**Kick-off: one-unit fibre splice box for 19-inch racks**

Cabling contractors end a 12-fibre OM3 building cable in a rack and need LC ports at the front for patch cords. The fibres are spliced to pigtails inside the box. One installer does this from the front aisle.

**Must fit**
- Rack to IEC 60297: 482.6 mm wide, one unit (44.45 mm) high, M6 holes 465.1 x 31.75 mm apart, 450 mm between the posts.
- Six LC duplex ports to IEC 61754-20.
- Twelve crimp splice protectors, 30 x 3.2 x 1.2 mm.
- Cable from the rear, through two M20 and two M25 gland positions. A pull on the cable must be held before it reaches the fibres.

**Targets**
- No fibre bent tighter than 30 mm radius.
- The splices are reached without tools, with the box left in the rack. The whole splice store comes clear of the rack's front.
- Opening force 40 N at most. The box stays shut against a 10 N pull, as when a cord is unplugged.
- Open, the front bears a leaning hand, 50 N anywhere along it, without lasting bend.
- The front can be set back at least 25 mm, so that cords clear a cabinet door.
- Nothing stands more than 320 mm behind the rack's mounting face at any setting.
- 3 kg at most without loose accessories: one person holds it while driving the rack screws.
- Dry, dusty indoor cabinets, -20 to +60 °C; 500 openings in its life.

**Making**
We are a sheet-metal shop and plan 4,000 boxes a year. Large pieces must come from our standard tools; dedicated tooling is allowed only for pieces under 200 mm long. Assembly is by hand at one bench.

# The design

Positions are from the box's centre (x), the ears' front faces (y, rearward) and the underside (z), in mm.

**1. What governs the design**

Three demands pull against each other: the splices must come out in front, the open front must carry 50 N, and the box may weigh only 3 kg. The 30 mm fibre radius then sets the size of the splice store.

**2. Slide the work out**

A tray hinged at a front corner is the alternative. To swing inside a 432 mm wide housing, a tray 220 deep can keep only √(431² - 220²) = 371 mm of width at its rear. That cuts away one outer cable entry. A straight drawer keeps the full width.

The splice cassette's rear edge lies at y = 166. With the box set back 28 mm, the drawer must travel 194 mm to clear the ears. I give it 220, which leaves 26 mm for the hand.

**3. Let the cable travel too**

If the cable were anchored to the housing, its fibres would flex at every opening. I anchor it in the drawer's rear wall, so adapters, pigtails, cassette and cable end move together. The installer must leave 220 mm of slack cable behind the box.

The wall has two 25.5 mm U-slots for M25 glands and two 20.5 mm holes for M20, in flaps that bend to an angle. Strength members tie to a strip with twenty 4.2 mm holes, and tubes to four bridges in the floor.

**4. A housing without a floor**

A full floor between the lips would add 404 x 239 x 1 mm of steel, 0.76 kg, and take the box from 2.4 to about 3.2 kg. The drawer's own floor closes the underside instead, and runs on two 15 mm lips. Housing and drawer are 1.0 mm steel, the housing DC01 and the drawer HC340LA. In 1.5 mm they would gain almost 1 kg and also break the limit.

**5. Folded slides with tails**

Telescopic slides would carry the open drawer better, but they need room at the sides, where the ear nuts and catches sit. For 500 openings I fold the slides from the drawer itself. Its rims are channels 10 high and 5.5 wide at the top, and run on behind the wall as tails. With the drawer right out, 36 mm of tail stays in the housing, its end under a guide lanced from each side.

- Moment at the lips' front edge: 50 N x 223.5 mm, plus 13 N of loaded tray x about 120 mm, is 12.7 N·m.
- Each tail has a section modulus of about 49 mm³, so 6.4 N·m gives 130 MPa.
- With the hand at one end, a single tail can take nearly everything: 50 N x 223.5 mm, plus half of the tray's 1.6 N·m, is 12.0 N·m, or about 245 MPa. DC01 typically yields near 200 MPa and would bend. I therefore fold the drawer from HC340LA, which yields near 340 MPa but springs back more at the folds.
- That hand also loads one guide with 12.0 N·m / 36 mm = 333 N. The guide is 1 mm DC01, its stress not yet worked out.
- The guides sit 0.7 above the rims, or 0.42 after four 70 µm coats. The open front therefore dips 0.42 x 223.5 / 36 = 2.6 mm.

Doubling the engagement would steady the drawer, but would put the tails 323 mm behind the rack face.

**6. Two tabs stop it, two springs hold it**

Tabs folded in at the housing's front stop the drawer both ways. The panel meets their front when shut; the wall's ends meet their back when open, with 5.5 mm of overlap each side.

The wall's ends snap past stainless springs that reach 2 mm into their path. I estimate 20 N to pull free. Holes of 7 mm through panel and tabs take push fasteners where cords may be tugged harder.

**7. The front**

Adapters stand upright, 66 mm apart, so their latches face sideways into more than 45 mm of free space. Laid flat, the latches would face the unit above. Each adapter is held by two screws, because the hand also pulls the drawer by them.

The panel is 1.2 mm steel. Its M3 undercut countersunk heads are 1.1 high; in 1.0 sheet they would stand on the drawer's lugs. The top flange laps a dipped nose on the roof by over 3 mm, against falling dust.

**8. Thirty millimetres inside the cassette**

One comb of twelve slots at 2.4 pitch spans 26.4 mm between its outer slots. With the inner slot far enough out for a 30 mm turn, the outer one would lie outside the cassette's wall. Two combs of six, one each side of the centre stud, solve this. A fibre running 38 mm from the middle on one side turns into a slot at least 22.5 mm out on the other: (38 + 22.5) / 2 = 30.2 mm radius.

The cassette is 155 x 92 x 8 mm. Slack lies in a track about 7 x 6.5 mm beside the combs, under moulded tabs. A finger nut on an M5 stud clamps lid and cassette.

**9. Depth setting in the ears**

Two M4 screws a side run in slots in 1.5 mm steel ears. They give 28 mm back and 15 mm forward. The screw heads measure 444.8 mm across, inside the 450 mm opening.

**Making**

- Housing, drawer, panel: turret-punched, folded, powder coated. Each has one thickness and one bend radius, with reliefs at flange ends and forms on one side only.
- Ears: laser-cut, one bend, tumbled, powder coated. Slots stay clear of the bend.
- Catch springs: blanked from hard 301 strip, formed across the grain, tumbled.
- Cassette, lid, combs: injection-moulded ABS. Windows under the cassette's tabs and hooks let them form without lifters; two slides make the small holes in its long walls.
- Bought: adapters with caps, pigtails, screws, washers, clinch nuts, stud, knurled nut, fibre clips, cable tie.

**Assembly**

1. Spot-weld the springs into the housing, mask and coat it. Press in the clinch nuts and screw on the ears.
2. Press the stud into the drawer and stick on the clips. Fit cassette, combs, tie, lid and nut.
3. Slide the drawer in from the rear.
4. Fit adapters, pigtails and caps to the panel.
5. Screw the panel to the drawer's lugs, which makes the drawer captive.
6. Pull it out, take off the lid, lay in the pigtails, tighten the tie and close the lid.

**Check against the brief**

- Rack fit: met; 482.6 x 43.6 mm, slots for M6 at the standard spacing.
- Ports, splices, glands: met; six duplex, twelve slots, two M20 and two M25.
- Fibre radius: not shown in the cassette: 30.2 mm for fibres laid loosely, but 30.0 for a stripped fibre lying against the comb's hooks, with nothing left for moulding tolerance. The combs must move outward. The loops outside it depend on how the installer lays them, so they need a laying plan.
- Cable pull: anchors provided; strength to be tested.
- Access: met; no tools, store 26 mm clear at the rearmost setting. Fitting the glands from the front aisle is still to be tried: with the drawer out they lie under the roof.
- Opening force: to be tested. The catches need about 20 N. Near full travel the tray's weight puts about 100 N on the slides, so friction of 0.3 gives 30 N.
- Staying shut against 10 N: 20 N estimated, to be tested.
- 50 N on the open front: to be tested. The tails see 130 MPa with the hand in the middle and about 245 MPa with it at one end, below the 340 MPa or so at which HC340LA yields. The guides' stress must be worked out first; if it is too high, the housing needs stronger steel or the tails up to 33 mm more. Before release the drawer must pass a test with the 50 N at one end, as must guides, lips and ears.
- Set-back: met, 28 mm against 25.
- Depth: met for the box, 287 of 320 mm to the tails at the rearmost setting. Behind the wall 69 mm remain for glands and cable bend, to be checked with the chosen cable.
- Mass: met, about 2.4 kg against 3.
- Temperature, dust and 500 openings: to be tested, above all powder wear on the lips. The dust lap covers 400 of the panel's 430 mm, and there is no gasket.
- 4,000 a year: not settled. At 220 days of 8 hours the bench has 26 minutes a box, so assembly must be timed. Only the small pieces have dedicated tools, if your standard ones form the guides, bridges, pegs and collars; please confirm.

Open weak spots: there is no handle, a push well off the middle skews the open drawer, and hard sideways loads must be kept off it. The catches are no lock. Longer tails would lessen the skew; do you need a handle, a lock or sideways strength?

design.py (build123d, millimetres) builds the pieces and their assembly, and ends with product, the parts list, where each made piece names the folder of its shop programs. Its other words: bodies: what moves as one, the first standing still; joins: how the copies of a body hold; joints: a tree, each at 0 in the pose drawn; after: joints that move first; holds_by: the pair that keeps a setting, or hand, or load; flexible: thin and springy; stops: copies that meet at the end of a range; cables: drawn only; order: each copy with the way it comes from, and how far; show: about six seconds of the product at work; stands: false if it is held, hung or bolted down; mounted: what a wall, door or bench holds; comes_out: pulls right out; bends: pressed aside as the other moves; in_place: wound, tied or threaded where it sits; carries: the load of its use; yearly: how many are made in a year; spec: the ratings, loads, sizes and flows of such a product; tools: tool points with their payload.

FILE: design.py
"""1U sliding fibre splice box with six LC duplex adapters."""
from math import cos, radians, sin, tan

from build123d import *


# Rack ears: IEC 60297, 19 inch 1U. Their front faces are y = 0.
WIDTH, HEIGHT = 482.6, 43.6
RACK_SLOT, RACK_SLOT_X, RACK_PITCH = (10.5, 7), 234, 31.75  # takes M6 screws 465.1 apart
EAR_T, EAR_CORNER = 1.5, 3
EAR_SHOULDER, EAR_LENGTH, EAR_LEG_TOP = 30, 125, 36
EAR_SLOT_W, SET_BACK = 4.5, 28
EAR_SCREWS = [(25, 30, 15), (86, 17, 19)]  # y, z, and the length of slot ahead of the screw
WASHER_T, CLINCH_D = 0.8, 5.4  # the M4 screws run in clinch nuts

# Front panel. Every bend has an inside radius of one thickness.
PANEL_T, PANEL_W, PANEL_Y, PANEL_FLANGE = 1.2, 430, 1, 10
PANEL_BACK = PANEL_Y + PANEL_T
SILL_W, SILL_Z = 396, 0.3  # the lower flange lies under the drawer's floor, with room for the powder
RELIEF_W, RELIEF_H = 1.5, 3.5  # bend reliefs beside the lower flange
FIX_X, FIX_Z = 206.5, 10
LATCH_Z, LATCH_D = 23.5, 7  # open holes, for push fasteners that the installer may fit
SINK_D, SINK_HOLE = 6, 4.3
FIX_THREAD, FIX_L, FIX_HEAD, FIX_HEAD_H = 3, 5, 5.5, 1.1  # M3 x 5, whose undercut head lies flush in thin sheet
PORTS, PORT_PITCH, PORT_Z = 6, 66, 21
PORT_X = [(i - (PORTS - 1) / 2) * PORT_PITCH for i in range(PORTS)]
CUTOUT, MOUNT_PITCH, MOUNT_D = (9.6, 13.1), 18, 2.4  # SC simplex footprint

# Housing: open at the rear. Two lips carry the drawer
T = 1
BODY_W, BODY_Z, BODY_FRONT, BODY_REAR, ROOF_FRONT = 434, 0.7, 4.5, 244, 15
LIP_W = 15
REAR_FLANGE, REAR_FLANGE_W = 5.5, 426  # stiffens the roof
TAB_X, TAB_Z = 200.5, (16, 35.5)  # the front tabs stop the drawer both ways
NOSE_W, NOSE_Y, NOSE_L, NOSE_ANGLE = 400, 14.5, 8, 30  # the roof's front edge dips under the panel's flange
GUIDE_W, GUIDE_L, GUIDE_Y = 52, 5.5, 38  # a lanced guide over each of the drawer's rims

STROKE, PLAY = 220, 0.5
ENGAGED, GUIDE_PLAY = 36, 0.7  # length of rim that stays in the housing, and room over it for four coats of powder
DRAWER_W, DRAWER_Z, RIM_H = BODY_W - 2 * (T + PLAY), BODY_Z + T, 10
RIM_FLANGE, TAIL_END = 5.5, BODY_FRONT + STROKE + ENGAGED  # the rims are channels, and run on behind the wall as tails
FLOOR_Z = DRAWER_Z + T
GUIDE_Z = DRAWER_Z + RIM_H + GUIDE_PLAY + T / 2
APRON_TOP, LUG_X, LUG_TOP, COLLAR_H = 9, (172, 210.5), 15, 1  # the floor's upturned front, with tapped lugs for the panel
WALL_Y, WALL_W, WALL_TOP = PANEL_BACK + T + STROKE, 412, 36.5
SLIT, BEND_SLIT, WALL_RELIEF, CORNER_CUT = 2, 4, 2.5, 3
SLIT_Y, SLIT_Z = WALL_Y - 1.7, 4.5  # where the cuts through the wall's bend begin and end
U_X, U_Z, U_D = 170, 20, 25.5  # for M25 glands
WALL_CORNERS = (U_X - U_D / 2, U_X + U_D / 2, WALL_W / 2)
GLAND_X, GLAND_Z, GLAND_D = 119, 18, 20.5  # for M20 glands, in flaps that bend to an angle
FLAP_W, FLAP_TOP, HINGE_SLIT = 46, 33, 14
STRIP_W, STRIP_TOP, STRIP_SLIT = 103, 22.5, 46  # perforated strip for the strength members
STRIP_HOLE, STRIP_Z, STRIP_PITCH, STRIP_COUNT = 4.2, 12.5, (10, 7), (10, 2)
BRIDGE_L, BRIDGE_W, BRIDGE_H = 22, 4, 2.5  # anchors for cable ties
BRIDGES = [(side * 175, y) for side in (-1, 1) for y in (90, 184)]
FLOOR_HOLE = 3.5
FLOOR_HOLES = [(side * x, y) for side in (-1, 1) for x, y in ((196, 192), (196, 158), (148, 114), (105, 114))]
STUD_D, STUD_L, STUD_PITCH, STUD_Y = 5, 30, 0.8, 120
PEG_D, PEG_H, PEG_X = 4, 0.6, 16  # half-sheared pegs key the cassette

# Catch springs: the ends of the wall snap behind them, which holds the drawer shut with about 20 N
CATCH_T, CATCH_R, CATCH_W, CATCH_Z, CATCH_FOOT, CATCH_ARM, CATCH_TIP = 0.5, 2, 12, 26, 20, 36, 7
CATCH_BITE, CATCH_RAMP, CATCH_FREE = 2, 40, 2.5  # reach past the wall's end; degrees of the ramp and of preload
CREST_X = WALL_W / 2 - CATCH_BITE
CREST_Y = WALL_Y - CATCH_BITE / tan(radians(CATCH_RAMP)) - CATCH_T / 2 / sin(radians(CATCH_RAMP))
CATCH_LINE = [((BODY_W - CATCH_T) / 2 - T, CREST_Y - CATCH_ARM - foot) for foot in (CATCH_FOOT, 0)]
CATCH_LINE += [(CREST_X + run * sin(radians(CATCH_RAMP)), CREST_Y + run * cos(radians(CATCH_RAMP))) for run in (0, CATCH_TIP)]

# LC duplex adapter, bought with its caps: IEC 61754-20. z runs out from the optical plane, the latches face +x.
ADAPTER, HALF_L, FLANGE_L, FLANGE_T, PILOT_D = (9.3, 12.8), 14.6, 22, 1.5, 1.75
LC_PORT, LC_PITCH, LC_X, LC_CATCH, LC_FLOOR, LC_LEAD = 4.69, 6.25, -1.3, 9.9, 1, 0.3
LEVER_W, LEVER_X, CATCH_X, SCALLOP_R = 2.6, 3.6, 2.3, 2.2
WINDOW_W, WINDOW_L, WINDOW_PITCH = 1.2, 2.7, 3.6
RECESS_W, RECESS_L, RECESS_DEPTH = 7, 9.5, 0.3  # seats for a panel clip, empty when the adapter is screwed on
BOSS_D, BOSS_TOP, FERRULE_D = 2.9, 4.3, 1.25
PLUG_W, PLUG_CATCH, PLUG_BODY, PLUG_L = 4.47, 8.6, 15, 30
CAP_L, CAP_HEAD, CAP_TIP, CAP_NECK = 16.6, 5.9, 4.45, 4.72
CAP_GRIP, CAP_SPARE = 0.02, 1  # a taper that holds on the boss with about 5 N, with travel to spare
OPTICAL_Y = PANEL_BACK + FLANGE_T

# Splice cassette and lid. The coils run in a track 7 wide, between the combs and the wall.
CASSETTE_L, CASSETTE_W, CASSETTE_END_W, CASSETTE_H, BULGE_L, WALL = 155, 92, 82, 8, 96, 1.5
ENTRY_W = 11
ENTRY_Y = (CASSETTE_END_W - ENTRY_W) / 2 - WALL
NUT_D, NUT_H = 16, 5
STUD_HOLE, SOCKET_D, LID_PEG_H = 5.4, 4.5, 2.5
DRAFT, FIT, ROOT_R = 0.5, 0.1, 0.5
BAR_Z, BAR_H, EYE_L = 4.5, 3, 4  # a cable tie goes round the bar of wall between a notch and the eye under it
EYES = [(21, CASSETTE_W / 2, 6), (59, CASSETTE_END_W / 2, 4), (65, CASSETTE_END_W / 2, 4)]  # x, y and width
NOTCHES = [*EYES, (72, CASSETTE_END_W / 2, 4)]
SMALL_HOLE, SMALL_HOLE_X = 2.2, (35, 45)  # in the long walls and in the lid
LID_HOLES, LID_SLOT, LID_SLOT_X = [*[(x, 38) for x in SMALL_HOLE_X], (70, 4.5)], (4, 1.6), 73
KEEPER_T, KEEPER_W, KEEPER_X, SIDE_REACH, END_REACH = 1.2, 6, 40, 7, 12  # tabs that hold the fibre coils down
KEEPERS = [((x, side * ((CASSETTE_W - SIDE_REACH) / 2 - WALL + FIT)), (KEEPER_W, SIDE_REACH)) for x in (-KEEPER_X, KEEPER_X) for side in (-1, 1)]
KEEPERS += [((side * ((CASSETTE_L - END_REACH) / 2 - WALL + FIT), 0), (END_REACH, KEEPER_W)) for side in (-1, 1)]
CURVE_X, CURVES = 31, [(42, 15, 39), (42, -39, -15), (29.5, -20, 20)]  # radius and angles of the guides that keep the coils over R30

# Two splice combs, so far from the middle that a fibre turns into any slot at R30 or more
SLOTS, SLOT_PITCH, COMB_RIB, COMB_L, COMB_H, COMB_Y = 6, 2.4, 1, 30, 5, 28.5
COMB_BAR, COMB_BASE, BOW, BOW_FLAT, COMB_LEAD = 4, 1.2, 0.4, 4, 0.2
COMB_W = SLOTS * SLOT_PITCH + COMB_RIB
HOOK_W, HOOK_T, BARB, HOOK_WINDOW, STOP_L = 4, 1.1, 0.45, 2, 9
HOOK_PITCH, BARB_Z = COMB_L - COMB_BAR, COMB_H + 2 * FIT

# Pigtails: a loop of slack runs round the cassette through three clips (x, y, heading)
CLIPS = [(162, 75, 20), (125, 183, 165), (-122, 183, 195)]
LOOP = [(184, 108, 90), (0, 200, 180), (-162, 134, 270)]  # where it passes after each clip
CLIP_FOOT, CLIP_FOOT_T, CLIP_R, CLIP_Z = 18, 2, 6, 7
FIBRES, FIBRE_D, FIBRE_R, RUN_Y, TRACK_X, TRACK_Y = 2 * PORTS, 0.9, 35, 71, 67, 39.5
TIE_W, TIE_T, TIE_HEAD, BUNDLE_W = 2.5, 1, (4.7, 3.6, 5), 4  # a tie holds the pigtails at the cassette's entry
FIBRE_COLOURS = "red green blue yellow white grey brown violet turquoise black orange pink".split()

ON_FLOOR = (Align.CENTER, Align.CENTER, Align.MIN)
FORWARD, BACKWARD = (90, 0, 0), (-90, 0, 0)


def sheet_section(middle_line, thickness, radius=None):
    """Section of a folded sheet, from the corners of its middle line."""
    with BuildSketch() as section:
        with BuildLine():
            FilletPolyline(*middle_line, radius=(radius or thickness) + thickness / 2)
        trace(line_width=thickness)
    return section.sketch


def quadrants(x, y):
    return [(i * x, j * y) for i in (-1, 1) for j in (-1, 1)]


def deep_walls(piece):
    """The faces along z that are high enough to need draft."""
    return [face for face in piece.faces() if abs(face.normal_at().Z) < 0.001 and face.bounding_box().size.Z > 3]


def make_housing():
    side, roof, lip = (BODY_W - T) / 2, HEIGHT - T / 2, BODY_Z + T / 2
    with BuildPart() as housing:
        # Right half of roof, side and lip, cut back at the front for the panel's flange
        with BuildSketch(Plane.XZ.offset(-BODY_REAR)):
            add(sheet_section([(0, roof), (side, roof), (side, lip), (BODY_W / 2 - LIP_W, lip)], T))
        extrude(amount=BODY_REAR - BODY_FRONT)
        with Locations((0, 0, TAB_Z[1])):
            Box(BODY_W, ROOF_FRONT, HEIGHT, align=Align.MIN, mode=Mode.SUBTRACT)
        # Nose and rear flange
        with BuildSketch(Plane.YZ):
            tip = (NOSE_Y - NOSE_L * cos(radians(NOSE_ANGLE)), roof - NOSE_L * sin(radians(NOSE_ANGLE)))
            add(sheet_section([(ROOF_FRONT, roof), (NOSE_Y, roof), tip], T))
        extrude(amount=NOSE_W / 2)
        with BuildSketch(Plane.YZ):
            rear = BODY_REAR + 1.5 * T
            add(sheet_section([(BODY_REAR - T, roof), (rear, roof), (rear, HEIGHT - REAR_FLANGE)], T))
        extrude(amount=REAR_FLANGE_W / 2)
        # Front tab, with the hole for a push fastener
        with BuildSketch(Plane.XY.offset(TAB_Z[0])):
            add(sheet_section([(side, BODY_FRONT), (side, PANEL_BACK + T / 2), (TAB_X, PANEL_BACK + T / 2)], T))
        extrude(amount=TAB_Z[1] - TAB_Z[0])
        with BuildSketch(Plane.XZ), Locations((FIX_X, LATCH_Z)):
            Circle(LATCH_D / 2)
        extrude(amount=-BODY_FRONT, mode=Mode.SUBTRACT)
        # Clinch nut holes and lanced guide
        with BuildSketch(Plane.YZ.offset(side)):
            with Locations([(y, z) for y, z, _ in EAR_SCREWS]):
                Circle(CLINCH_D / 2)
            with Locations((GUIDE_Y, GUIDE_Z + GUIDE_L / 2)):
                Rectangle(GUIDE_W, GUIDE_L)
        extrude(amount=T, both=True, mode=Mode.SUBTRACT)
        with Locations((side - GUIDE_L / 2, GUIDE_Y, GUIDE_Z)):
            Box(GUIDE_L, GUIDE_W, T)
        mirror(about=Plane.YZ)
    return housing.part


def make_catch_spring():
    with BuildPart() as spring:
        with BuildSketch():
            add(sheet_section(CATCH_LINE, CATCH_T, CATCH_R))
        extrude(amount=CATCH_W / 2, both=True)
        fillet([edge for edge in spring.edges() if abs(edge.length - CATCH_T) < 0.001], CATCH_R)
    return spring.part


def make_right_ear():
    inside = BODY_W / 2
    with BuildPart() as ear:
        with BuildSketch():
            leg = inside + EAR_T / 2
            add(sheet_section([(WIDTH / 2, EAR_T / 2), (leg, EAR_T / 2), (leg, EAR_LENGTH)], EAR_T))
        extrude(amount=HEIGHT)
        with Locations((inside, EAR_SHOULDER, EAR_LEG_TOP)):
            Box(EAR_T, EAR_LENGTH, HEIGHT, align=Align.MIN, mode=Mode.SUBTRACT)
        corners = ear.edges().filter_by(Axis.Y).group_by(Axis.X)[-1]
        corners += ear.edges().filter_by(Axis.X).filter_by_position(Axis.Y, EAR_SHOULDER, EAR_LENGTH)
        fillet(corners, EAR_CORNER)
        with BuildSketch(Plane.XZ), Locations((RACK_SLOT_X, HEIGHT / 2)), GridLocations(0, RACK_PITCH, 1, 2):
            SlotOverall(*RACK_SLOT)
        extrude(amount=-EAR_T, mode=Mode.SUBTRACT)
        # Slots for the depth setting
        with BuildSketch(Plane.YZ.offset(inside)):
            for y, z, ahead in EAR_SCREWS:
                with Locations((y + (SET_BACK - ahead) / 2, z)):
                    SlotCenterToCenter(ahead + SET_BACK, EAR_SLOT_W)
        extrude(amount=EAR_T, mode=Mode.SUBTRACT)
    return ear.part


def make_left_ear():
    return make_right_ear().mirror(Plane.YZ)


def make_drawer():
    floor, wall, apron = DRAWER_Z + T / 2, WALL_Y + T / 2, PANEL_BACK + T / 2
    rim, rim_top = (DRAWER_W - T) / 2, DRAWER_Z + RIM_H - T / 2
    with BuildPart() as drawer:
        # Right half of floor and rim; the rim runs on behind the wall as a tail
        with BuildSketch(Plane.XZ.offset(-TAIL_END)):
            add(sheet_section([(0, floor), (rim, floor), (rim, rim_top), (DRAWER_W / 2 - RIM_FLANGE, rim_top)], T))
        extrude(amount=TAIL_END - BODY_FRONT)
        with Locations((0, SLIT_Y, 0)):
            Box(WALL_W / 2 + WALL_RELIEF, TAIL_END, HEIGHT, align=Align.MIN, mode=Mode.SUBTRACT)
        # Cable entry wall
        with BuildSketch(Plane.YZ):
            add(sheet_section([(SLIT_Y, floor), (wall, floor), (wall, WALL_TOP)], T))
        extrude(amount=WALL_W / 2)
        with BuildSketch(Plane.XZ.offset(-SLIT_Y)):
            with Locations((GLAND_X, FLAP_TOP / 2)):
                Rectangle(FLAP_W, FLAP_TOP)
            with Locations((GLAND_X + SLIT, (SLIT_Z + FLAP_TOP - SLIT) / 2)):
                Rectangle(FLAP_W, FLAP_TOP - SLIT - SLIT_Z, mode=Mode.SUBTRACT)
            with Locations((GLAND_X + (FLAP_W - SLIT) / 2, GLAND_Z)):
                Rectangle(SLIT, HINGE_SLIT)
            with Locations((GLAND_X, GLAND_Z)):
                Circle(GLAND_D / 2)
            with Locations((U_X, (U_Z + WALL_TOP) / 2)):
                SlotCenterToCenter(WALL_TOP - U_Z, U_D, rotation=90)
            with Locations([(x, WALL_TOP) for x in WALL_CORNERS]):
                Rectangle(CORNER_CUT, CORNER_CUT, rotation=45)
            with Locations(((STRIP_W - SLIT) / 2, STRIP_TOP / 2)):
                Rectangle(SLIT, STRIP_TOP)
            with Locations(((STRIP_SLIT + SLIT) / 2, STRIP_TOP - SLIT / 2)):
                Rectangle(STRIP_SLIT, SLIT)
            with Locations((0, STRIP_Z)), GridLocations(*STRIP_PITCH, *STRIP_COUNT):
                Circle(STRIP_HOLE / 2)
        extrude(amount=-BEND_SLIT, mode=Mode.SUBTRACT)
        # Apron, low under the adapters, and its lug with a tapped collar
        with BuildSketch(Plane.YZ):
            add(sheet_section([(BODY_FRONT, floor), (apron, floor), (apron, LUG_TOP)], T))
        extrude(amount=LUG_X[1])
        with Locations((0, 0, APRON_TOP)):
            Box(LUG_X[0], BODY_FRONT, HEIGHT, align=Align.MIN, mode=Mode.SUBTRACT)
        with Locations(Location((FIX_X, PANEL_BACK, FIX_Z), BACKWARD)):
            Cylinder((FIX_THREAD + T) / 2, T + COLLAR_H, align=ON_FLOOR)
            Cylinder(FIX_THREAD / 2, T + COLLAR_H, align=ON_FLOOR, mode=Mode.SUBTRACT)
        mirror(about=Plane.YZ)
        # Holes, tie bridges and pegs in the floor
        with BuildSketch():
            with Locations(FLOOR_HOLES):
                Circle(FLOOR_HOLE / 2)
            with Locations((0, STUD_Y)):
                Circle(STUD_D / 2)
            with Locations(BRIDGES):
                Rectangle(BRIDGE_W, BRIDGE_L)
        extrude(amount=FLOOR_Z, mode=Mode.SUBTRACT)
        with BuildSketch(*[Plane.YZ.shift_origin((0, y, DRAWER_Z)).offset(x) for x, y in BRIDGES]):
            end, crest = BRIDGE_L / 2, BRIDGE_L / 2 - BRIDGE_H
            under = [(-end, 0), (-crest, BRIDGE_H), (crest, BRIDGE_H), (end, 0)]
            Polygon(*under, *[(y, z + T) for y, z in reversed(under)], align=None)
        extrude(amount=BRIDGE_W / 2, both=True)
        with Locations([(side * PEG_X, STUD_Y, DRAWER_Z) for side in (-1, 1)]):
            Cylinder(PEG_D / 2, T + PEG_H, align=ON_FLOOR)
            Cylinder(PEG_D / 2, PEG_H, align=ON_FLOOR, mode=Mode.SUBTRACT)
    return drawer.part


def make_front_panel():
    face, edge = PANEL_Y + PANEL_T / 2, PANEL_Y + PANEL_FLANGE
    top, bottom = HEIGHT - PANEL_T / 2, SILL_Z + PANEL_T / 2
    with BuildPart() as panel:
        with BuildSketch(Plane.YZ):
            add(sheet_section([(edge, top), (face, top), (face, 0)], PANEL_T))
        extrude(amount=PANEL_W / 2, both=True)
        Box(SILL_W + 2 * RELIEF_W, 2 * edge, RELIEF_H, align=ON_FLOOR, mode=Mode.SUBTRACT)
        with BuildSketch(Plane.YZ):
            add(sheet_section([(face, RELIEF_H), (face, bottom), (edge, bottom)], PANEL_T))
        extrude(amount=SILL_W / 2, both=True)
        with BuildSketch(Plane.XZ):
            with Locations([(x, PORT_Z) for x in PORT_X]):
                Rectangle(*CUTOUT)
                with GridLocations(0, MOUNT_PITCH, 1, 2):
                    Circle(MOUNT_D / 2)
            with Locations((-FIX_X, LATCH_Z), (FIX_X, LATCH_Z)):
                Circle(LATCH_D / 2)
        extrude(amount=-PANEL_BACK, mode=Mode.SUBTRACT)
        with Locations([Location((x, PANEL_Y, FIX_Z), FORWARD) for x in (-FIX_X, FIX_X)]):
            CounterSinkHole(SINK_HOLE / 2, SINK_D / 2, PANEL_T, counter_sink_angle=90)
    return panel.part


def cassette_outline():
    x, y, end = CASSETTE_L / 2, CASSETTE_W / 2, CASSETTE_END_W / 2
    with BuildSketch() as outline:
        Polygon((0, 0), (x, 0), (x, end), (BULGE_L / 2 + y - end, end), (BULGE_L / 2, y), (0, y), align=None)
        mirror(about=Plane.YZ)
        mirror(about=Plane.XZ)
    return outline.sketch


def cassette_windows():
    """The room under each keeper, hook and tie bar, open through the floor."""
    with BuildPart() as windows:
        with BuildSketch():
            for centre, (length, width) in KEEPERS:
                with Locations(centre):
                    Rectangle(length + 2 * FIT, width + 2 * FIT)
        extrude(amount=CASSETTE_H - KEEPER_T, taper=DRAFT)
        with BuildSketch(), GridLocations(HOOK_PITCH, 2 * COMB_Y, 2, 2), GridLocations(0, COMB_W + 4 * FIT - HOOK_WINDOW, 1, 2):
            Rectangle(HOOK_W + 1, HOOK_WINDOW)
        extrude(amount=WALL + BARB_Z, taper=DRAFT)
        with BuildSketch():
            for x, y, width in EYES:
                with Locations(quadrants(x, y - EYE_L / 2 + FIT)):
                    Rectangle(width, EYE_L)
        extrude(amount=BAR_Z - BAR_H / 2, taper=DRAFT)
    return windows.part

def make_cassette():
    with BuildPart() as cassette:
        extrude(cassette_outline(), WALL)
        # Wall with a fibre entry at each corner, curved guides and three bosses
        with BuildSketch(Plane.XY.offset(WALL)):
            add(cassette_outline())
            offset(amount=-WALL, kind=Kind.INTERSECTION, mode=Mode.SUBTRACT)
            with Locations(quadrants(CASSETTE_L / 2, ENTRY_Y)):
                Rectangle(4 * WALL, ENTRY_W, mode=Mode.SUBTRACT)
            for side, turn in ((1, 0), (-1, 180)):
                for radius, start, end in CURVES:
                    SlotArc(Edge.make_circle(radius, Plane.XY.shift_origin((side * CURVE_X, 0)), turn + start, turn + end), WALL)
            Circle(STUD_HOLE / 2 + WALL)
            with GridLocations(2 * PEG_X, 0, 2, 1):
                Circle(SOCKET_D / 2 + WALL)
        extrude(amount=CASSETTE_H - WALL)
        # Holes for the stud, and for the pegs of floor and lid
        with BuildSketch():
            Circle(STUD_HOLE / 2)
            with GridLocations(2 * PEG_X, 0, 2, 1):
                Circle(SOCKET_D / 2)
        extrude(amount=CASSETTE_H, mode=Mode.SUBTRACT)
        draft(deep_walls(cassette), Plane.XY, DRAFT)
        floor = cassette.faces().filter_by(Plane.XY).filter_by_position(Axis.Z, WALL / 2, 2 * WALL)[0]
        fillet([edge for edge in floor.edges() if abs(edge.center().X) < CASSETTE_L / 2 - WALL - FIT], ROOT_R)
        # Tie notches, which the lid closes, and the small holes in the long walls
        for x, y, width in NOTCHES:
            with Locations([(*place, BAR_Z + BAR_H / 2) for place in quadrants(x, y)]):
                Box(width, 2 * EYE_L, CASSETTE_H, align=ON_FLOOR, mode=Mode.SUBTRACT)
        with BuildSketch(Plane.XZ), Locations([(side * x, BAR_Z) for x in SMALL_HOLE_X for side in (-1, 1)]):
            Circle(SMALL_HOLE / 2)
        extrude(amount=CASSETTE_W, both=True, mode=Mode.SUBTRACT)
        # Seats of the combs: two end stops and four snap hooks each
        with Locations((0, 0, WALL)), GridLocations(COMB_L + KEEPER_T + 2 * FIT, 2 * COMB_Y, 2, 2):
            Box(KEEPER_T, STOP_L, COMB_BASE, align=ON_FLOOR)
        with BuildSketch(*[Plane.YZ.offset(x).shift_origin((x, y, WALL)) for x, y in quadrants(HOOK_PITCH / 2, COMB_Y)]):
            y, top = COMB_W / 2 + FIT, CASSETTE_H - WALL - FIT
            Polygon((y, 0), (y + HOOK_T + ROOT_R, 0), (y + HOOK_T + FIT, ROOT_R), (y + HOOK_T, top), (y + 0.3, top),
                    (y - BARB, BARB_Z + 0.2), (y - BARB, BARB_Z), (y, BARB_Z), align=None)
            mirror(about=Plane.YZ)
        extrude(amount=HOOK_W / 2, both=True)
        for centre, size in KEEPERS:
            with Locations((*centre, CASSETTE_H - KEEPER_T)):
                Box(*size, KEEPER_T, align=ON_FLOOR)
        add(cassette_windows(), mode=Mode.SUBTRACT)
    return cassette.part

def make_cassette_lid():
    with BuildPart() as lid:
        with BuildSketch():
            add(cassette_outline())
            Circle(STUD_HOLE / 2, mode=Mode.SUBTRACT)
            with Locations([place for hole in LID_HOLES for place in quadrants(*hole)]):
                Circle(SMALL_HOLE / 2, mode=Mode.SUBTRACT)
            with GridLocations(2 * LID_SLOT_X, 0, 2, 1):
                SlotOverall(*LID_SLOT, rotation=90, mode=Mode.SUBTRACT)
        extrude(amount=WALL)
        with BuildSketch(), GridLocations(2 * PEG_X, 0, 2, 1):
            Circle(PEG_D / 2)
            Circle(PEG_D / 2 - 1, mode=Mode.SUBTRACT)
        extrude(amount=-LID_PEG_H)
    return lid.part


def make_splice_comb():
    """Six slots 1.4 wide for crimp protectors 30 x 3.2 x 1.2. The ribs span freely between two bars and are bowed;
    a protector flattens one by 0.2, which grips it with about 3 N and leaves the next slot as it was."""
    half = [(BOW_FLAT / 2, -BOW), (COMB_L / 2 - COMB_BAR, 0), (COMB_L / 2, 0)]
    line = [(-x, y) for x, y in reversed(half)] + half
    with BuildPart() as comb:
        with BuildSketch(), GridLocations(0, SLOT_PITCH, 1, SLOTS + 1):
            Polygon(*[(x, y - COMB_RIB / 2) for x, y in line], *[(x, y + COMB_RIB / 2) for x, y in reversed(line)], align=None)
        extrude(amount=COMB_H, taper=DRAFT)
        # Lead-ins at the slots; the outer edges stay square for the hooks
        tops = comb.edges().group_by(Axis.Z)[-1].filter_by_position(Axis.X, FIT - COMB_L / 2, COMB_L / 2 - FIT)
        chamfer([edge for edge in tops if abs(edge.center().Y) < (COMB_W - COMB_RIB) / 2], COMB_LEAD)
        with GridLocations(COMB_L - COMB_BAR, 0, 2, 1):
            Box(COMB_BAR, COMB_W, COMB_BASE, align=ON_FLOOR)
    return comb.part


# Bought parts
def cross_recess(top, size):
    with BuildPart() as recess:
        with BuildSketch(Plane.XZ, Plane.YZ), Locations((0, top)):
            Trapezoid(size, size * 0.4, 55, rotation=180, align=(Align.CENTER, Align.MIN))
        extrude(amount=size / 9, both=True)
    return recess.part


def pan_screw(d, length, head_d, head_h, tip_d, tip_l):
    with BuildPart() as screw:
        Cylinder(head_d / 2, head_h, align=ON_FLOOR)
        fillet(screw.edges().sort_by(Axis.Z)[-1], head_h * 0.55)
        with BuildSketch(Plane.XZ):
            Polygon((0, 0), (0, -length), (tip_d / 2, -length), (d / 2, tip_l - length), (d / 2, 0), align=None)
        revolve(axis=Axis.Z)
        add(cross_recess(head_h, head_d * 0.55), mode=Mode.SUBTRACT)
    return screw.part


def make_ear_screw():
    return pan_screw(4, 6, 8, 3.1, 3.1, 0.5)


def make_adapter_screw():
    return pan_screw(2.2, 6.5, 4.2, 1.8, 0.4, 1.8)


def make_panel_screw():
    head, cone, shank = FIX_HEAD / 2, SINK_D / 2, FIX_THREAD / 2
    with BuildPart() as screw:
        with BuildSketch(Plane.XZ):
            Polygon((0, 0), (0, -FIX_L), (shank, -FIX_L), (shank, -FIX_HEAD_H), (cone - FIX_HEAD_H, -FIX_HEAD_H), (head, head - cone), (head, 0), align=None)
        revolve(axis=Axis.Z)
        add(cross_recess(0, 3.2), mode=Mode.SUBTRACT)
    return screw.part


def make_washer():
    with BuildPart() as washer:
        Cylinder(4.5, WASHER_T, align=ON_FLOOR)
        Hole(2.15)
    return washer.part


def make_ear_nut():
    with BuildPart() as nut:
        Cylinder(3.95, 2, align=ON_FLOOR)
        Cylinder(CLINCH_D / 2, 1.8)
        Hole(2)
    return nut.part


def make_stud():
    with BuildPart() as stud:
        Cylinder(STUD_D / 2, STUD_L, align=ON_FLOOR)
        chamfer(stud.edges().sort_by(Axis.Z)[-1], 0.6)
    return stud.part


def make_round_nut():
    with BuildPart() as nut:
        Cylinder(NUT_D / 2, NUT_H, align=ON_FLOOR)
        chamfer(nut.edges().filter_by(GeomType.CIRCLE), 0.5)
        Hole(STUD_D / 2)
    return nut.part


def make_adapter():
    """Two like halves, flange to flange; the zirconia sleeves are the bores of the bosses"""
    with BuildPart() as adapter:
        with BuildSketch() as flange:
            Rectangle(ADAPTER[0], FLANGE_L)
            chamfer(flange.vertices(), 1)
            with GridLocations(0, MOUNT_PITCH, 1, 2):
                Circle(PILOT_D / 2, mode=Mode.SUBTRACT)
        extrude(amount=FLANGE_T)
        Box(*ADAPTER, HALF_L, align=ON_FLOOR)
        with Locations((0, 0, FLANGE_T)), GridLocations(0, ADAPTER[1] - RECESS_DEPTH, 1, 2):
            Box(RECESS_W, RECESS_DEPTH, RECESS_L, align=ON_FLOOR, mode=Mode.SUBTRACT)
        # Ports, with a lead-in, a channel for the latch and room for its shoulders
        with BuildSketch(Plane.XY.offset(LC_FLOOR)), Locations((LC_X, 0)), GridLocations(0, LC_PITCH, 1, 2):
            Rectangle(LC_PORT, LC_PORT)
            Rectangle(LEVER_X - LC_X, LEVER_W, align=(Align.MIN, Align.CENTER))
        extrude(amount=HALF_L, mode=Mode.SUBTRACT)
        with BuildSketch(Plane.XY.offset(LC_CATCH - WINDOW_L)), Locations((LC_X, 0)), GridLocations(0, LC_PITCH, 1, 2):
            Rectangle(CATCH_X - LC_X, LC_PORT, align=(Align.MIN, Align.CENTER))
        extrude(amount=HALF_L, mode=Mode.SUBTRACT)
        chamfer([edge for mouth in adapter.faces().sort_by(Axis.Z)[-1].inner_wires() for edge in mouth.edges()], LC_LEAD)
        # Four windows, whose outer ends are the catches, and finger room for the latches
        with BuildSketch(Plane.YZ.offset(CATCH_X)), Locations((0, LC_CATCH - WINDOW_L / 2)):
            with GridLocations(LC_PITCH, 0, 2, 1), GridLocations(WINDOW_PITCH, 0, 2, 1):
                Rectangle(WINDOW_W, WINDOW_L)
        extrude(amount=ADAPTER[0], mode=Mode.SUBTRACT)
        with BuildSketch(Plane.XZ), Locations((ADAPTER[0] / 2, HALF_L)):
            SlotCenterToCenter(SCALLOP_R, 2 * SCALLOP_R)
        extrude(amount=FLANGE_L, both=True, mode=Mode.SUBTRACT)
        # Bosses that align the ferrules
        with Locations((LC_X, 0)), GridLocations(0, LC_PITCH, 1, 2):
            Cylinder(BOSS_D / 2, BOSS_TOP, align=ON_FLOOR)
            Hole(FERRULE_D / 2)
        chamfer(adapter.edges().filter_by_position(Axis.Z, BOSS_TOP - FIT, BOSS_TOP + FIT).filter_by(GeomType.CIRCLE), LC_LEAD / 2)
        mirror(about=Plane.XY)
    return adapter.part


def make_dust_cap():
    """Its socket grips the port's boss; the flared head is hollow."""
    bore = BOSS_D / 2 - CAP_GRIP
    with BuildPart() as cap:
        with BuildSketch(Plane.XZ):
            Polygon((BOSS_D / 2 + CAP_GRIP / 4, 0), (CAP_TIP / 2, 0), (CAP_NECK / 2, CAP_L - 2), (CAP_HEAD / 2, CAP_L - 0.9),
                    (CAP_HEAD / 2, CAP_L), (bore + 0.5, CAP_L), (bore + 0.15, CAP_L - 0.8), (bore, BOSS_TOP + 1),
                    (0, BOSS_TOP + 1), (0, BOSS_TOP), (bore, BOSS_TOP), align=None)
        revolve(axis=Axis.Z)
    return cap.part


def make_pigtail_plug():
    """LC plug to IEC 61754-20, with its boot; z runs back from the frame's front."""
    with BuildPart() as plug:
        with BuildSketch():
            RectangleRounded(PLUG_W, PLUG_W, 0.4)
        extrude(amount=PLUG_BODY)
        Cylinder(1.55, 4, align=ON_FLOOR, mode=Mode.SUBTRACT)
        with Locations((0, 0, -1.8)):
            Cylinder(FERRULE_D / 2, 6, align=ON_FLOOR)
        with Locations((0, 0, PLUG_BODY)):
            Cone(2.1, 1, PLUG_L - PLUG_BODY, align=ON_FLOOR)
        # Latch and its shoulders
        with BuildSketch(Plane.XZ):
            Polygon((2.2, 0.5), (2.6, 1), (4.2, PLUG_CATCH), (5.3, 14), (4.6, 14), (3.5, PLUG_CATCH), (2.2, 2.5), align=None)
        extrude(amount=1.15, both=True)
        with BuildSketch(Plane.XZ):
            Polygon((3.2, 7), (3.6, 7), (4.1, PLUG_CATCH), (3.5, PLUG_CATCH), align=None)
        extrude(amount=2.15, both=True)
    return plug.part


def make_fibre_clip():
    """Twist-lock loop on an adhesive foot; the fibres pass along x."""
    with BuildPart() as clip:
        with BuildSketch():
            RectangleRounded(CLIP_FOOT, CLIP_FOOT, 1.5)
        extrude(amount=CLIP_FOOT_T)
        with BuildSketch(Plane.YZ):
            with Locations((0, CLIP_Z)):
                Circle(CLIP_R + 0.5)
                Circle(CLIP_R - 0.5, mode=Mode.SUBTRACT)
            with Locations((0, CLIP_Z + CLIP_R)):
                for lean in (-30, 30):
                    Rectangle(1, 5, rotation=lean, align=(Align.CENTER, Align.MIN))
        extrude(amount=1, both=True)
        with Locations((0, 0, CLIP_Z + CLIP_R + 4.5)), GridLocations(0, 5.2, 1, 2):
            Sphere(2)
    return clip.part


def make_cable_tie():
    """Drawn tight round a bar of the cassette's wall and the bundle behind it; y runs in from the wall's outer face."""
    loop = WALL + BUNDLE_W
    with BuildPart() as tie:
        with BuildSketch(Plane.YZ), Locations((loop / 2, 0)):
            RectangleRounded(loop + 2 * TIE_T, BAR_H + 2 * TIE_T, TIE_T)
            Rectangle(loop, BAR_H, mode=Mode.SUBTRACT)
        extrude(amount=TIE_W / 2, both=True)
        with Locations((0, loop, 0)):
            Box(*TIE_HEAD, align=(Align.CENTER, Align.MIN, Align.CENTER))
    return tie.part


# Where the copies sit
LC_AXES = [(x + LC_X, PORT_Z + side * LC_PITCH / 2) for x in PORT_X for side in (1, -1)]
MOUNTS = [(x, PORT_Z + side * MOUNT_PITCH / 2) for x in PORT_X for side in (1, -1)]
PLUG_Y = OPTICAL_Y + LC_CATCH - PLUG_CATCH
LID_Z = FLOOR_Z + CASSETTE_H
TIE_X, TIE_Y = -EYES[-1][0], STUD_Y - CASSETTE_END_W / 2


def on_sides(x):
    """The places of the four ear screws, facing outward, right side first."""
    return [Location((side * x, y, z), (0, side * 90, 0)) for side in (1, -1) for y, z, _ in EAR_SCREWS]


if __name__ == "__main__":
    adapter, adapter_screw, cap, plug = make_adapter(), make_adapter_screw(), make_dust_cap(), make_pigtail_plug()
    ear_screw, washer, ear_nut, catch = make_ear_screw(), make_washer(), make_ear_nut(), make_catch_spring()
    panel_screw, comb, clip = make_panel_screw(), make_splice_comb(), make_fibre_clip()
    assembly = Compound(children=[
        Location() * make_right_ear(),  # Right ear-1
        Location() * make_left_ear(),  # Left ear-1
        Location() * make_housing(),  # Housing-1
        *[Location((0, 0, CATCH_Z), (0, turn, 0)) * catch for turn in (0, 180)],  # Catch spring
        *[place * Rot(180, 0, 0) * ear_nut for place in on_sides(BODY_W / 2 - T)],  # Clinch nut
        *[place * washer for place in on_sides(BODY_W / 2 + EAR_T)],  # Washer
        *[place * ear_screw for place in on_sides(BODY_W / 2 + EAR_T + WASHER_T)],  # Ear screw
        Location() * make_drawer(),  # Drawer-1
        Location() * make_front_panel(),  # Front panel-1
        *[Location((x, PANEL_Y, FIX_Z), FORWARD) * panel_screw for x in (-FIX_X, FIX_X)],  # Panel screw
        *[Location((x, OPTICAL_Y, PORT_Z), FORWARD) * adapter for x in PORT_X],  # Adapter
        *[Location((x, PANEL_Y, z), FORWARD) * adapter_screw for x, z in MOUNTS],  # Adapter screw
        *[Location((x, OPTICAL_Y - LC_FLOOR - CAP_SPARE, z), FORWARD) * cap for x, z in LC_AXES],  # Dust cap
        *[Location((x, PLUG_Y, z), BACKWARD) * plug for x, z in LC_AXES],  # Pigtail plug
        Location((0, STUD_Y, DRAWER_Z)) * make_stud(),  # Stud-1
        Location((0, STUD_Y, FLOOR_Z)) * make_cassette(),  # Cassette-1
        *[Location((0, STUD_Y + y, FLOOR_Z + WALL)) * comb for y in (COMB_Y, -COMB_Y)],  # Splice comb
        Location((TIE_X, TIE_Y, FLOOR_Z + BAR_Z)) * make_cable_tie(),  # Cable tie-1
        Location((0, STUD_Y, LID_Z)) * make_cassette_lid(),  # Cassette lid-1
        Location((0, STUD_Y, LID_Z + WALL)) * make_round_nut(),  # Round nut-1
        *[Location((x, y, FLOOR_Z), (0, 0, heading)) * clip for x, y, heading in CLIPS],  # Fibre clip
    ])


def copies(name, count, first=1):
    return [f"{name}-{i}" for i in range(first, first + count)]


def put(names, way, travel):
    return {"put": names, "from": way, "travel": travel}


def pigtail(i):
    """From its plug along the front, round the clips, through the tie and along the cassette's track to its slot in a comb."""
    x, z = LC_AXES[i]
    across, up = i % 4 - 1.5, i // 4 - 1  # its place in the bundle
    in_clip, in_cassette = FLOOR_Z + CLIP_Z + CLIP_R / 3, FLOOR_Z + BAR_Z

    def via(px, py, heading, pz):
        c, s = cos(radians(heading)), sin(radians(heading))
        return ["drawer", [px - across * s, py + across * c, pz + up], [c, s, 0]]

    def half_turn(side, start, end):
        """Round the cassette's right (1) or left (-1) end, between two distances from its middle."""
        centre = TRACK_X - (start + end) / 2
        points = (centre, -start, 1, 0), (TRACK_X, (end - start) / 2, 0, 1), (centre, end, -1, 0)
        return [["drawer", [side * px, STUD_Y + side * py, in_cassette + up], [side * u, side * v, 0]] for px, py, u, v in points]

    route = [["drawer", [x, PLUG_Y + PLUG_L, z], REAR]]
    loop = [via(*point, in_clip) for pair in zip(CLIPS, LOOP) for point in pair]
    route += [via(x + FIBRE_R, RUN_Y, 0, in_clip + (z - in_clip) / 3), *loop] if x + FIBRE_R < CLIPS[0][0] else loop[1:]
    route += [via(px, TIE_Y + WALL + BUNDLE_W / 2, 0, in_cassette) for px in (TIE_X - FIBRE_R, TIE_X)]
    route += [via(-COMB_L / 2, STUD_Y - TRACK_Y, 0, in_cassette)]
    track, slot = TRACK_Y - across, COMB_Y - (i % SLOTS - (SLOTS - 1) / 2) * SLOT_PITCH
    side = 1 if i < SLOTS else -1
    route += half_turn(1, track, slot) if side > 0 else half_turn(1, track, track) + half_turn(-1, track, slot)
    route += [["drawer", [0, STUD_Y + side * slot, in_cassette], [-side, 0, 0]]]
    return {"d": FIBRE_D, "finish": f"{FIBRE_COLOURS[i]} plastic", "through": route}


RIGHT, LEFT, FRONT, REAR, UP = [1, 0, 0], [-1, 0, 0], [0, -1, 0], [0, 1, 0], [0, 0, 1]
NUT_OFF, LID_OFF = 360 * 50 / STUD_PITCH, 40
PAINTED = {"material": "steel DC01", "finish": "#d7d8da paint"}  # RAL 7035
CREAM = {"material": "ABS", "finish": "#d8cfb8 plastic"}

product = {
    "name": "1U sliding fibre splice box, 6 x LC duplex OM3",
    "yearly": 4000,
    "pieces": {
        "Right ear": {"folder": "right_ear", **PAINTED},
        "Left ear": {"folder": "left_ear", **PAINTED},
        "Housing": {"folder": "housing", **PAINTED},
        "Catch spring": {"folder": "catch_spring", "material": "stainless spring steel 301", "finish": "stainless steel", "flexible": True},
        "Drawer": {"folder": "drawer", **PAINTED, "material": "steel HC340LA"},  # its tails would bend in DC01
        "Front panel": {"folder": "front_panel", **PAINTED},
        "Cassette": {"folder": "cassette", **CREAM},
        "Cassette lid": {"folder": "cassette_lid", **CREAM},
        "Splice comb": {"folder": "splice_comb", **CREAM},
        "Clinch nut": {"bought": "CLINCH M4"},
        "Washer": {"bought": "ISO7089 M4"},
        "Ear screw": {"bought": "ISO7045 M4x6"},
        "Adapter screw": {"bought": "TAPPING 2.2x6.5"},
        "Stud": {"bought": "STUD M5x30"},  # its flush, ribbed head and its clinching groove are left out
        "Panel screw": {"bought": "countersunk screw M3 x 5, 90 degree undercut head, cross recess", "material": "steel", "finish": "zinc steel", "grams": 0.4,
                        "threads": [{"male": True, "d": FIX_THREAD, "pitch": 0.5, "from": [0, 0, -FIX_HEAD_H], "to": [0, 0, -FIX_L]}]},
        "Round nut": {"bought": "knurled round nut M5, 16 x 5", "material": "brass", "finish": "brass", "grams": 7.5,  # drawn smooth
                      "threads": [{"male": False, "d": STUD_D, "pitch": STUD_PITCH, "from": [0, 0, 0], "to": [0, 0, NUT_H]}]},
        "Adapter": {"bought": "LC duplex adapter, OM3, SC footprint, zirconia sleeves, flange with pilot holes for ST2.2", "material": "PBT",
                    "finish": "#35aebd plastic", "grams": 3},
        "Dust cap": {"bought": "LC adapter dust cap", "material": "PP", "finish": "white plastic", "grams": 0.2},
        # The plug is several plastics, with its latch and ferrule drawn rigid
        "Pigtail plug": {"bought": "LC/UPC pigtail, OM3 50/125, 0.9 mm x 2 m, sprung ferrule", "material": "PC", "finish": "#35aebd plastic", "grams": 3},
        "Fibre clip": {"bought": "twist-lock cable clip 11 mm, self-adhesive foot, nylon", "material": "PA6", "finish": "#f0eee4 plastic", "grams": 1},
        "Cable tie": {"bought": "cable tie 2.5 x 100, nylon, 80 N", "material": "pa66", "finish": "natural white nylon", "grams": 0.3, "flexible": True},
    },
    "bodies": {
        "ears": ["Right ear-1", "Left ear-1"],
        "housing": ["Housing-1", *copies("Catch spring", 2), *copies("Clinch nut", 4), *copies("Washer", 4), *copies("Ear screw", 4)],
        "drawer": ["Drawer-1", "Front panel-1", "Stud-1", "Cassette-1", "Cable tie-1", *copies("Splice comb", 2), *copies("Fibre clip", len(CLIPS)),
                   *copies("Panel screw", 2), *copies("Adapter", PORTS),
                   *[copy for name in ("Adapter screw", "Dust cap", "Pigtail plug") for copy in copies(name, FIBRES)]],
        "lid": ["Cassette lid-1"],
        "nut": ["Round nut-1"],
    },
    "joins": [
        *[[spring, "Housing-1", "weld"] for spring in copies("Catch spring", 2)],  # two spot welds in each foot, before the powder
        # Nuts and stud are self-clinching: the sheet flows into a groove under the head and locks them, with no interference
        *[[nut, "Housing-1", "press"] for nut in copies("Clinch nut", 4)],
        ["Stud-1", "Drawer-1", "press"],
        *[[comb, "Cassette-1", "snap"] for comb in copies("Splice comb", 2)],
        ["Cable tie-1", "Cassette-1", "tie"],
        *[[clip, "Drawer-1", "glue"] for clip in copies("Fibre clip", len(CLIPS))],  # by their own adhesive pads
        *[[f"Dust cap-{i + 1}", f"Adapter-{i // 2 + 1}", "press"] for i in range(FIBRES)],  # a taper that fingers push on and pull off
        *[[f"Pigtail plug-{i + 1}", f"Adapter-{i // 2 + 1}", "snap"] for i in range(FIBRES)],
    ],

    "joints": [
        # The four ear screws are slackened for this setting and clamp it again; their turn is left out
        {"name": "depth", "type": "slide", "on": "ears", "moves": "housing", "at": [0, EAR_SCREWS[0][0], EAR_SCREWS[0][1]], "axis": REAR,
         "range": [-EAR_SCREWS[0][2], SET_BACK], "holds_by": ["Washer-1", "Right ear-1"]},
        # The catches hold it shut; once open, it stays by friction on the lips, and right out its play lets the panel dip 3 mm
        {"name": "pull", "type": "slide", "on": "housing", "moves": "drawer", "at": [0, BODY_FRONT, DRAWER_Z], "axis": FRONT,
         "range": [0, STROKE], "holds_by": ["Catch spring-1", "Drawer-1"]},
        # The nut leaves the stud after 24 turns; the rest of the range is a lift by hand
        {"name": "unscrew", "type": "screw", "on": "drawer", "moves": "nut", "at": [0, STUD_Y, LID_Z], "axis": UP, "pitch": STUD_PITCH,
         "range": [0, NUT_OFF], "after": {"pull": STROKE}, "comes_out": True},
        {"name": "lift", "type": "slide", "on": "drawer", "moves": "lid", "at": [0, STUD_Y, LID_Z], "axis": UP,
         "range": [0, LID_OFF], "after": {"pull": STROKE, "unscrew": NUT_OFF}, "comes_out": True, "holds_by": "hand"},
    ],
    "stops": [
        {"joint": "pull", "at": 0, "between": ["Front panel-1", "Housing-1"]},
        {"joint": "pull", "at": STROKE, "between": ["Drawer-1", "Housing-1"]},
        {"joint": "depth", "at": -EAR_SCREWS[0][2], "between": ["Ear screw-1", "Right ear-1"]},
        {"joint": "depth", "at": SET_BACK, "between": ["Ear screw-1", "Right ear-1"]},
    ],
    "bends": [[spring, "Drawer-1"] for spring in copies("Catch spring", 2)],
    "cables": [pigtail(i) for i in range(FIBRES)],  # further laps in the track, stripped to 0.25 from the tie on, are left out
    # Last, the pigtails are laid into clips and cassette, with the drawer out and the lid off once more
    "order": [
        {"put": ["Housing-1"]}, put(["Catch spring-1"], LEFT, 20), put(["Catch spring-2"], RIGHT, 20),
        put(copies("Clinch nut", 2), LEFT, 10), put(copies("Clinch nut", 2, 3), RIGHT, 10),
        put(["Right ear-1"], RIGHT, 20), put(copies("Washer", 2), RIGHT, 10), put(copies("Ear screw", 2), RIGHT, 15),
        put(["Left ear-1"], LEFT, 20), put(copies("Washer", 2, 3), LEFT, 10), put(copies("Ear screw", 2, 3), LEFT, 15),
        {"group": "tray", "steps": [
            {"put": ["Drawer-1"]}, put(["Stud-1"], [0, 0, -1], 35), put(copies("Fibre clip", len(CLIPS)), UP, 40),
            put(["Cassette-1"], UP, 40), put(copies("Splice comb", 2), UP, 40), {"put": ["Cable tie-1"], "in_place": "tied"},
            put(["Cassette lid-1"], UP, 40), put(["Round nut-1"], UP, 30)]},
        put(["@tray"], REAR, 270),
        {"group": "front", "steps": [
            {"put": ["Front panel-1"]}, put(copies("Adapter", PORTS), REAR, 30),
            put(copies("Adapter screw", FIBRES), FRONT, 20), put(copies("Pigtail plug", FIBRES), REAR, 25),
            *[put(copies("Dust cap", FIBRES)[row::2], FRONT, 20) for row in (0, 1)]]},
        put(["@front"], FRONT, 50),
        put(copies("Panel screw", 2), FRONT, 15),
    ],
    "show": [
        {"move": {"pull": STROKE}, "seconds": 1.5},
        {"move": {"unscrew": NUT_OFF}, "seconds": 0.7},
        {"move": {"lift": LID_OFF}, "seconds": 0.8},
        {"move": {"lift": 0}, "seconds": 0.8},
        {"move": {"unscrew": 0}, "seconds": 0.7},
        {"move": {"pull": 0}, "seconds": 1.5},
    ],
    "carries": [{"on": ["Front panel-1"], "newtons": 50}],
    "stands": False,
    "mounted": ["Right ear-1", "Left ear-1"],
    "spec": {
        "size": [WIDTH, None, HEIGHT], "grams": 2400, "watts": 0,
        "mates": [["Right ear-1", "rack 19 1U"], ["Adapter-1", "LC adapter"]],
        "swap": {"pull": FRONT, "grip": "Front panel-1", "tools": True},  # the whole box comes off four rack screws
    },
}
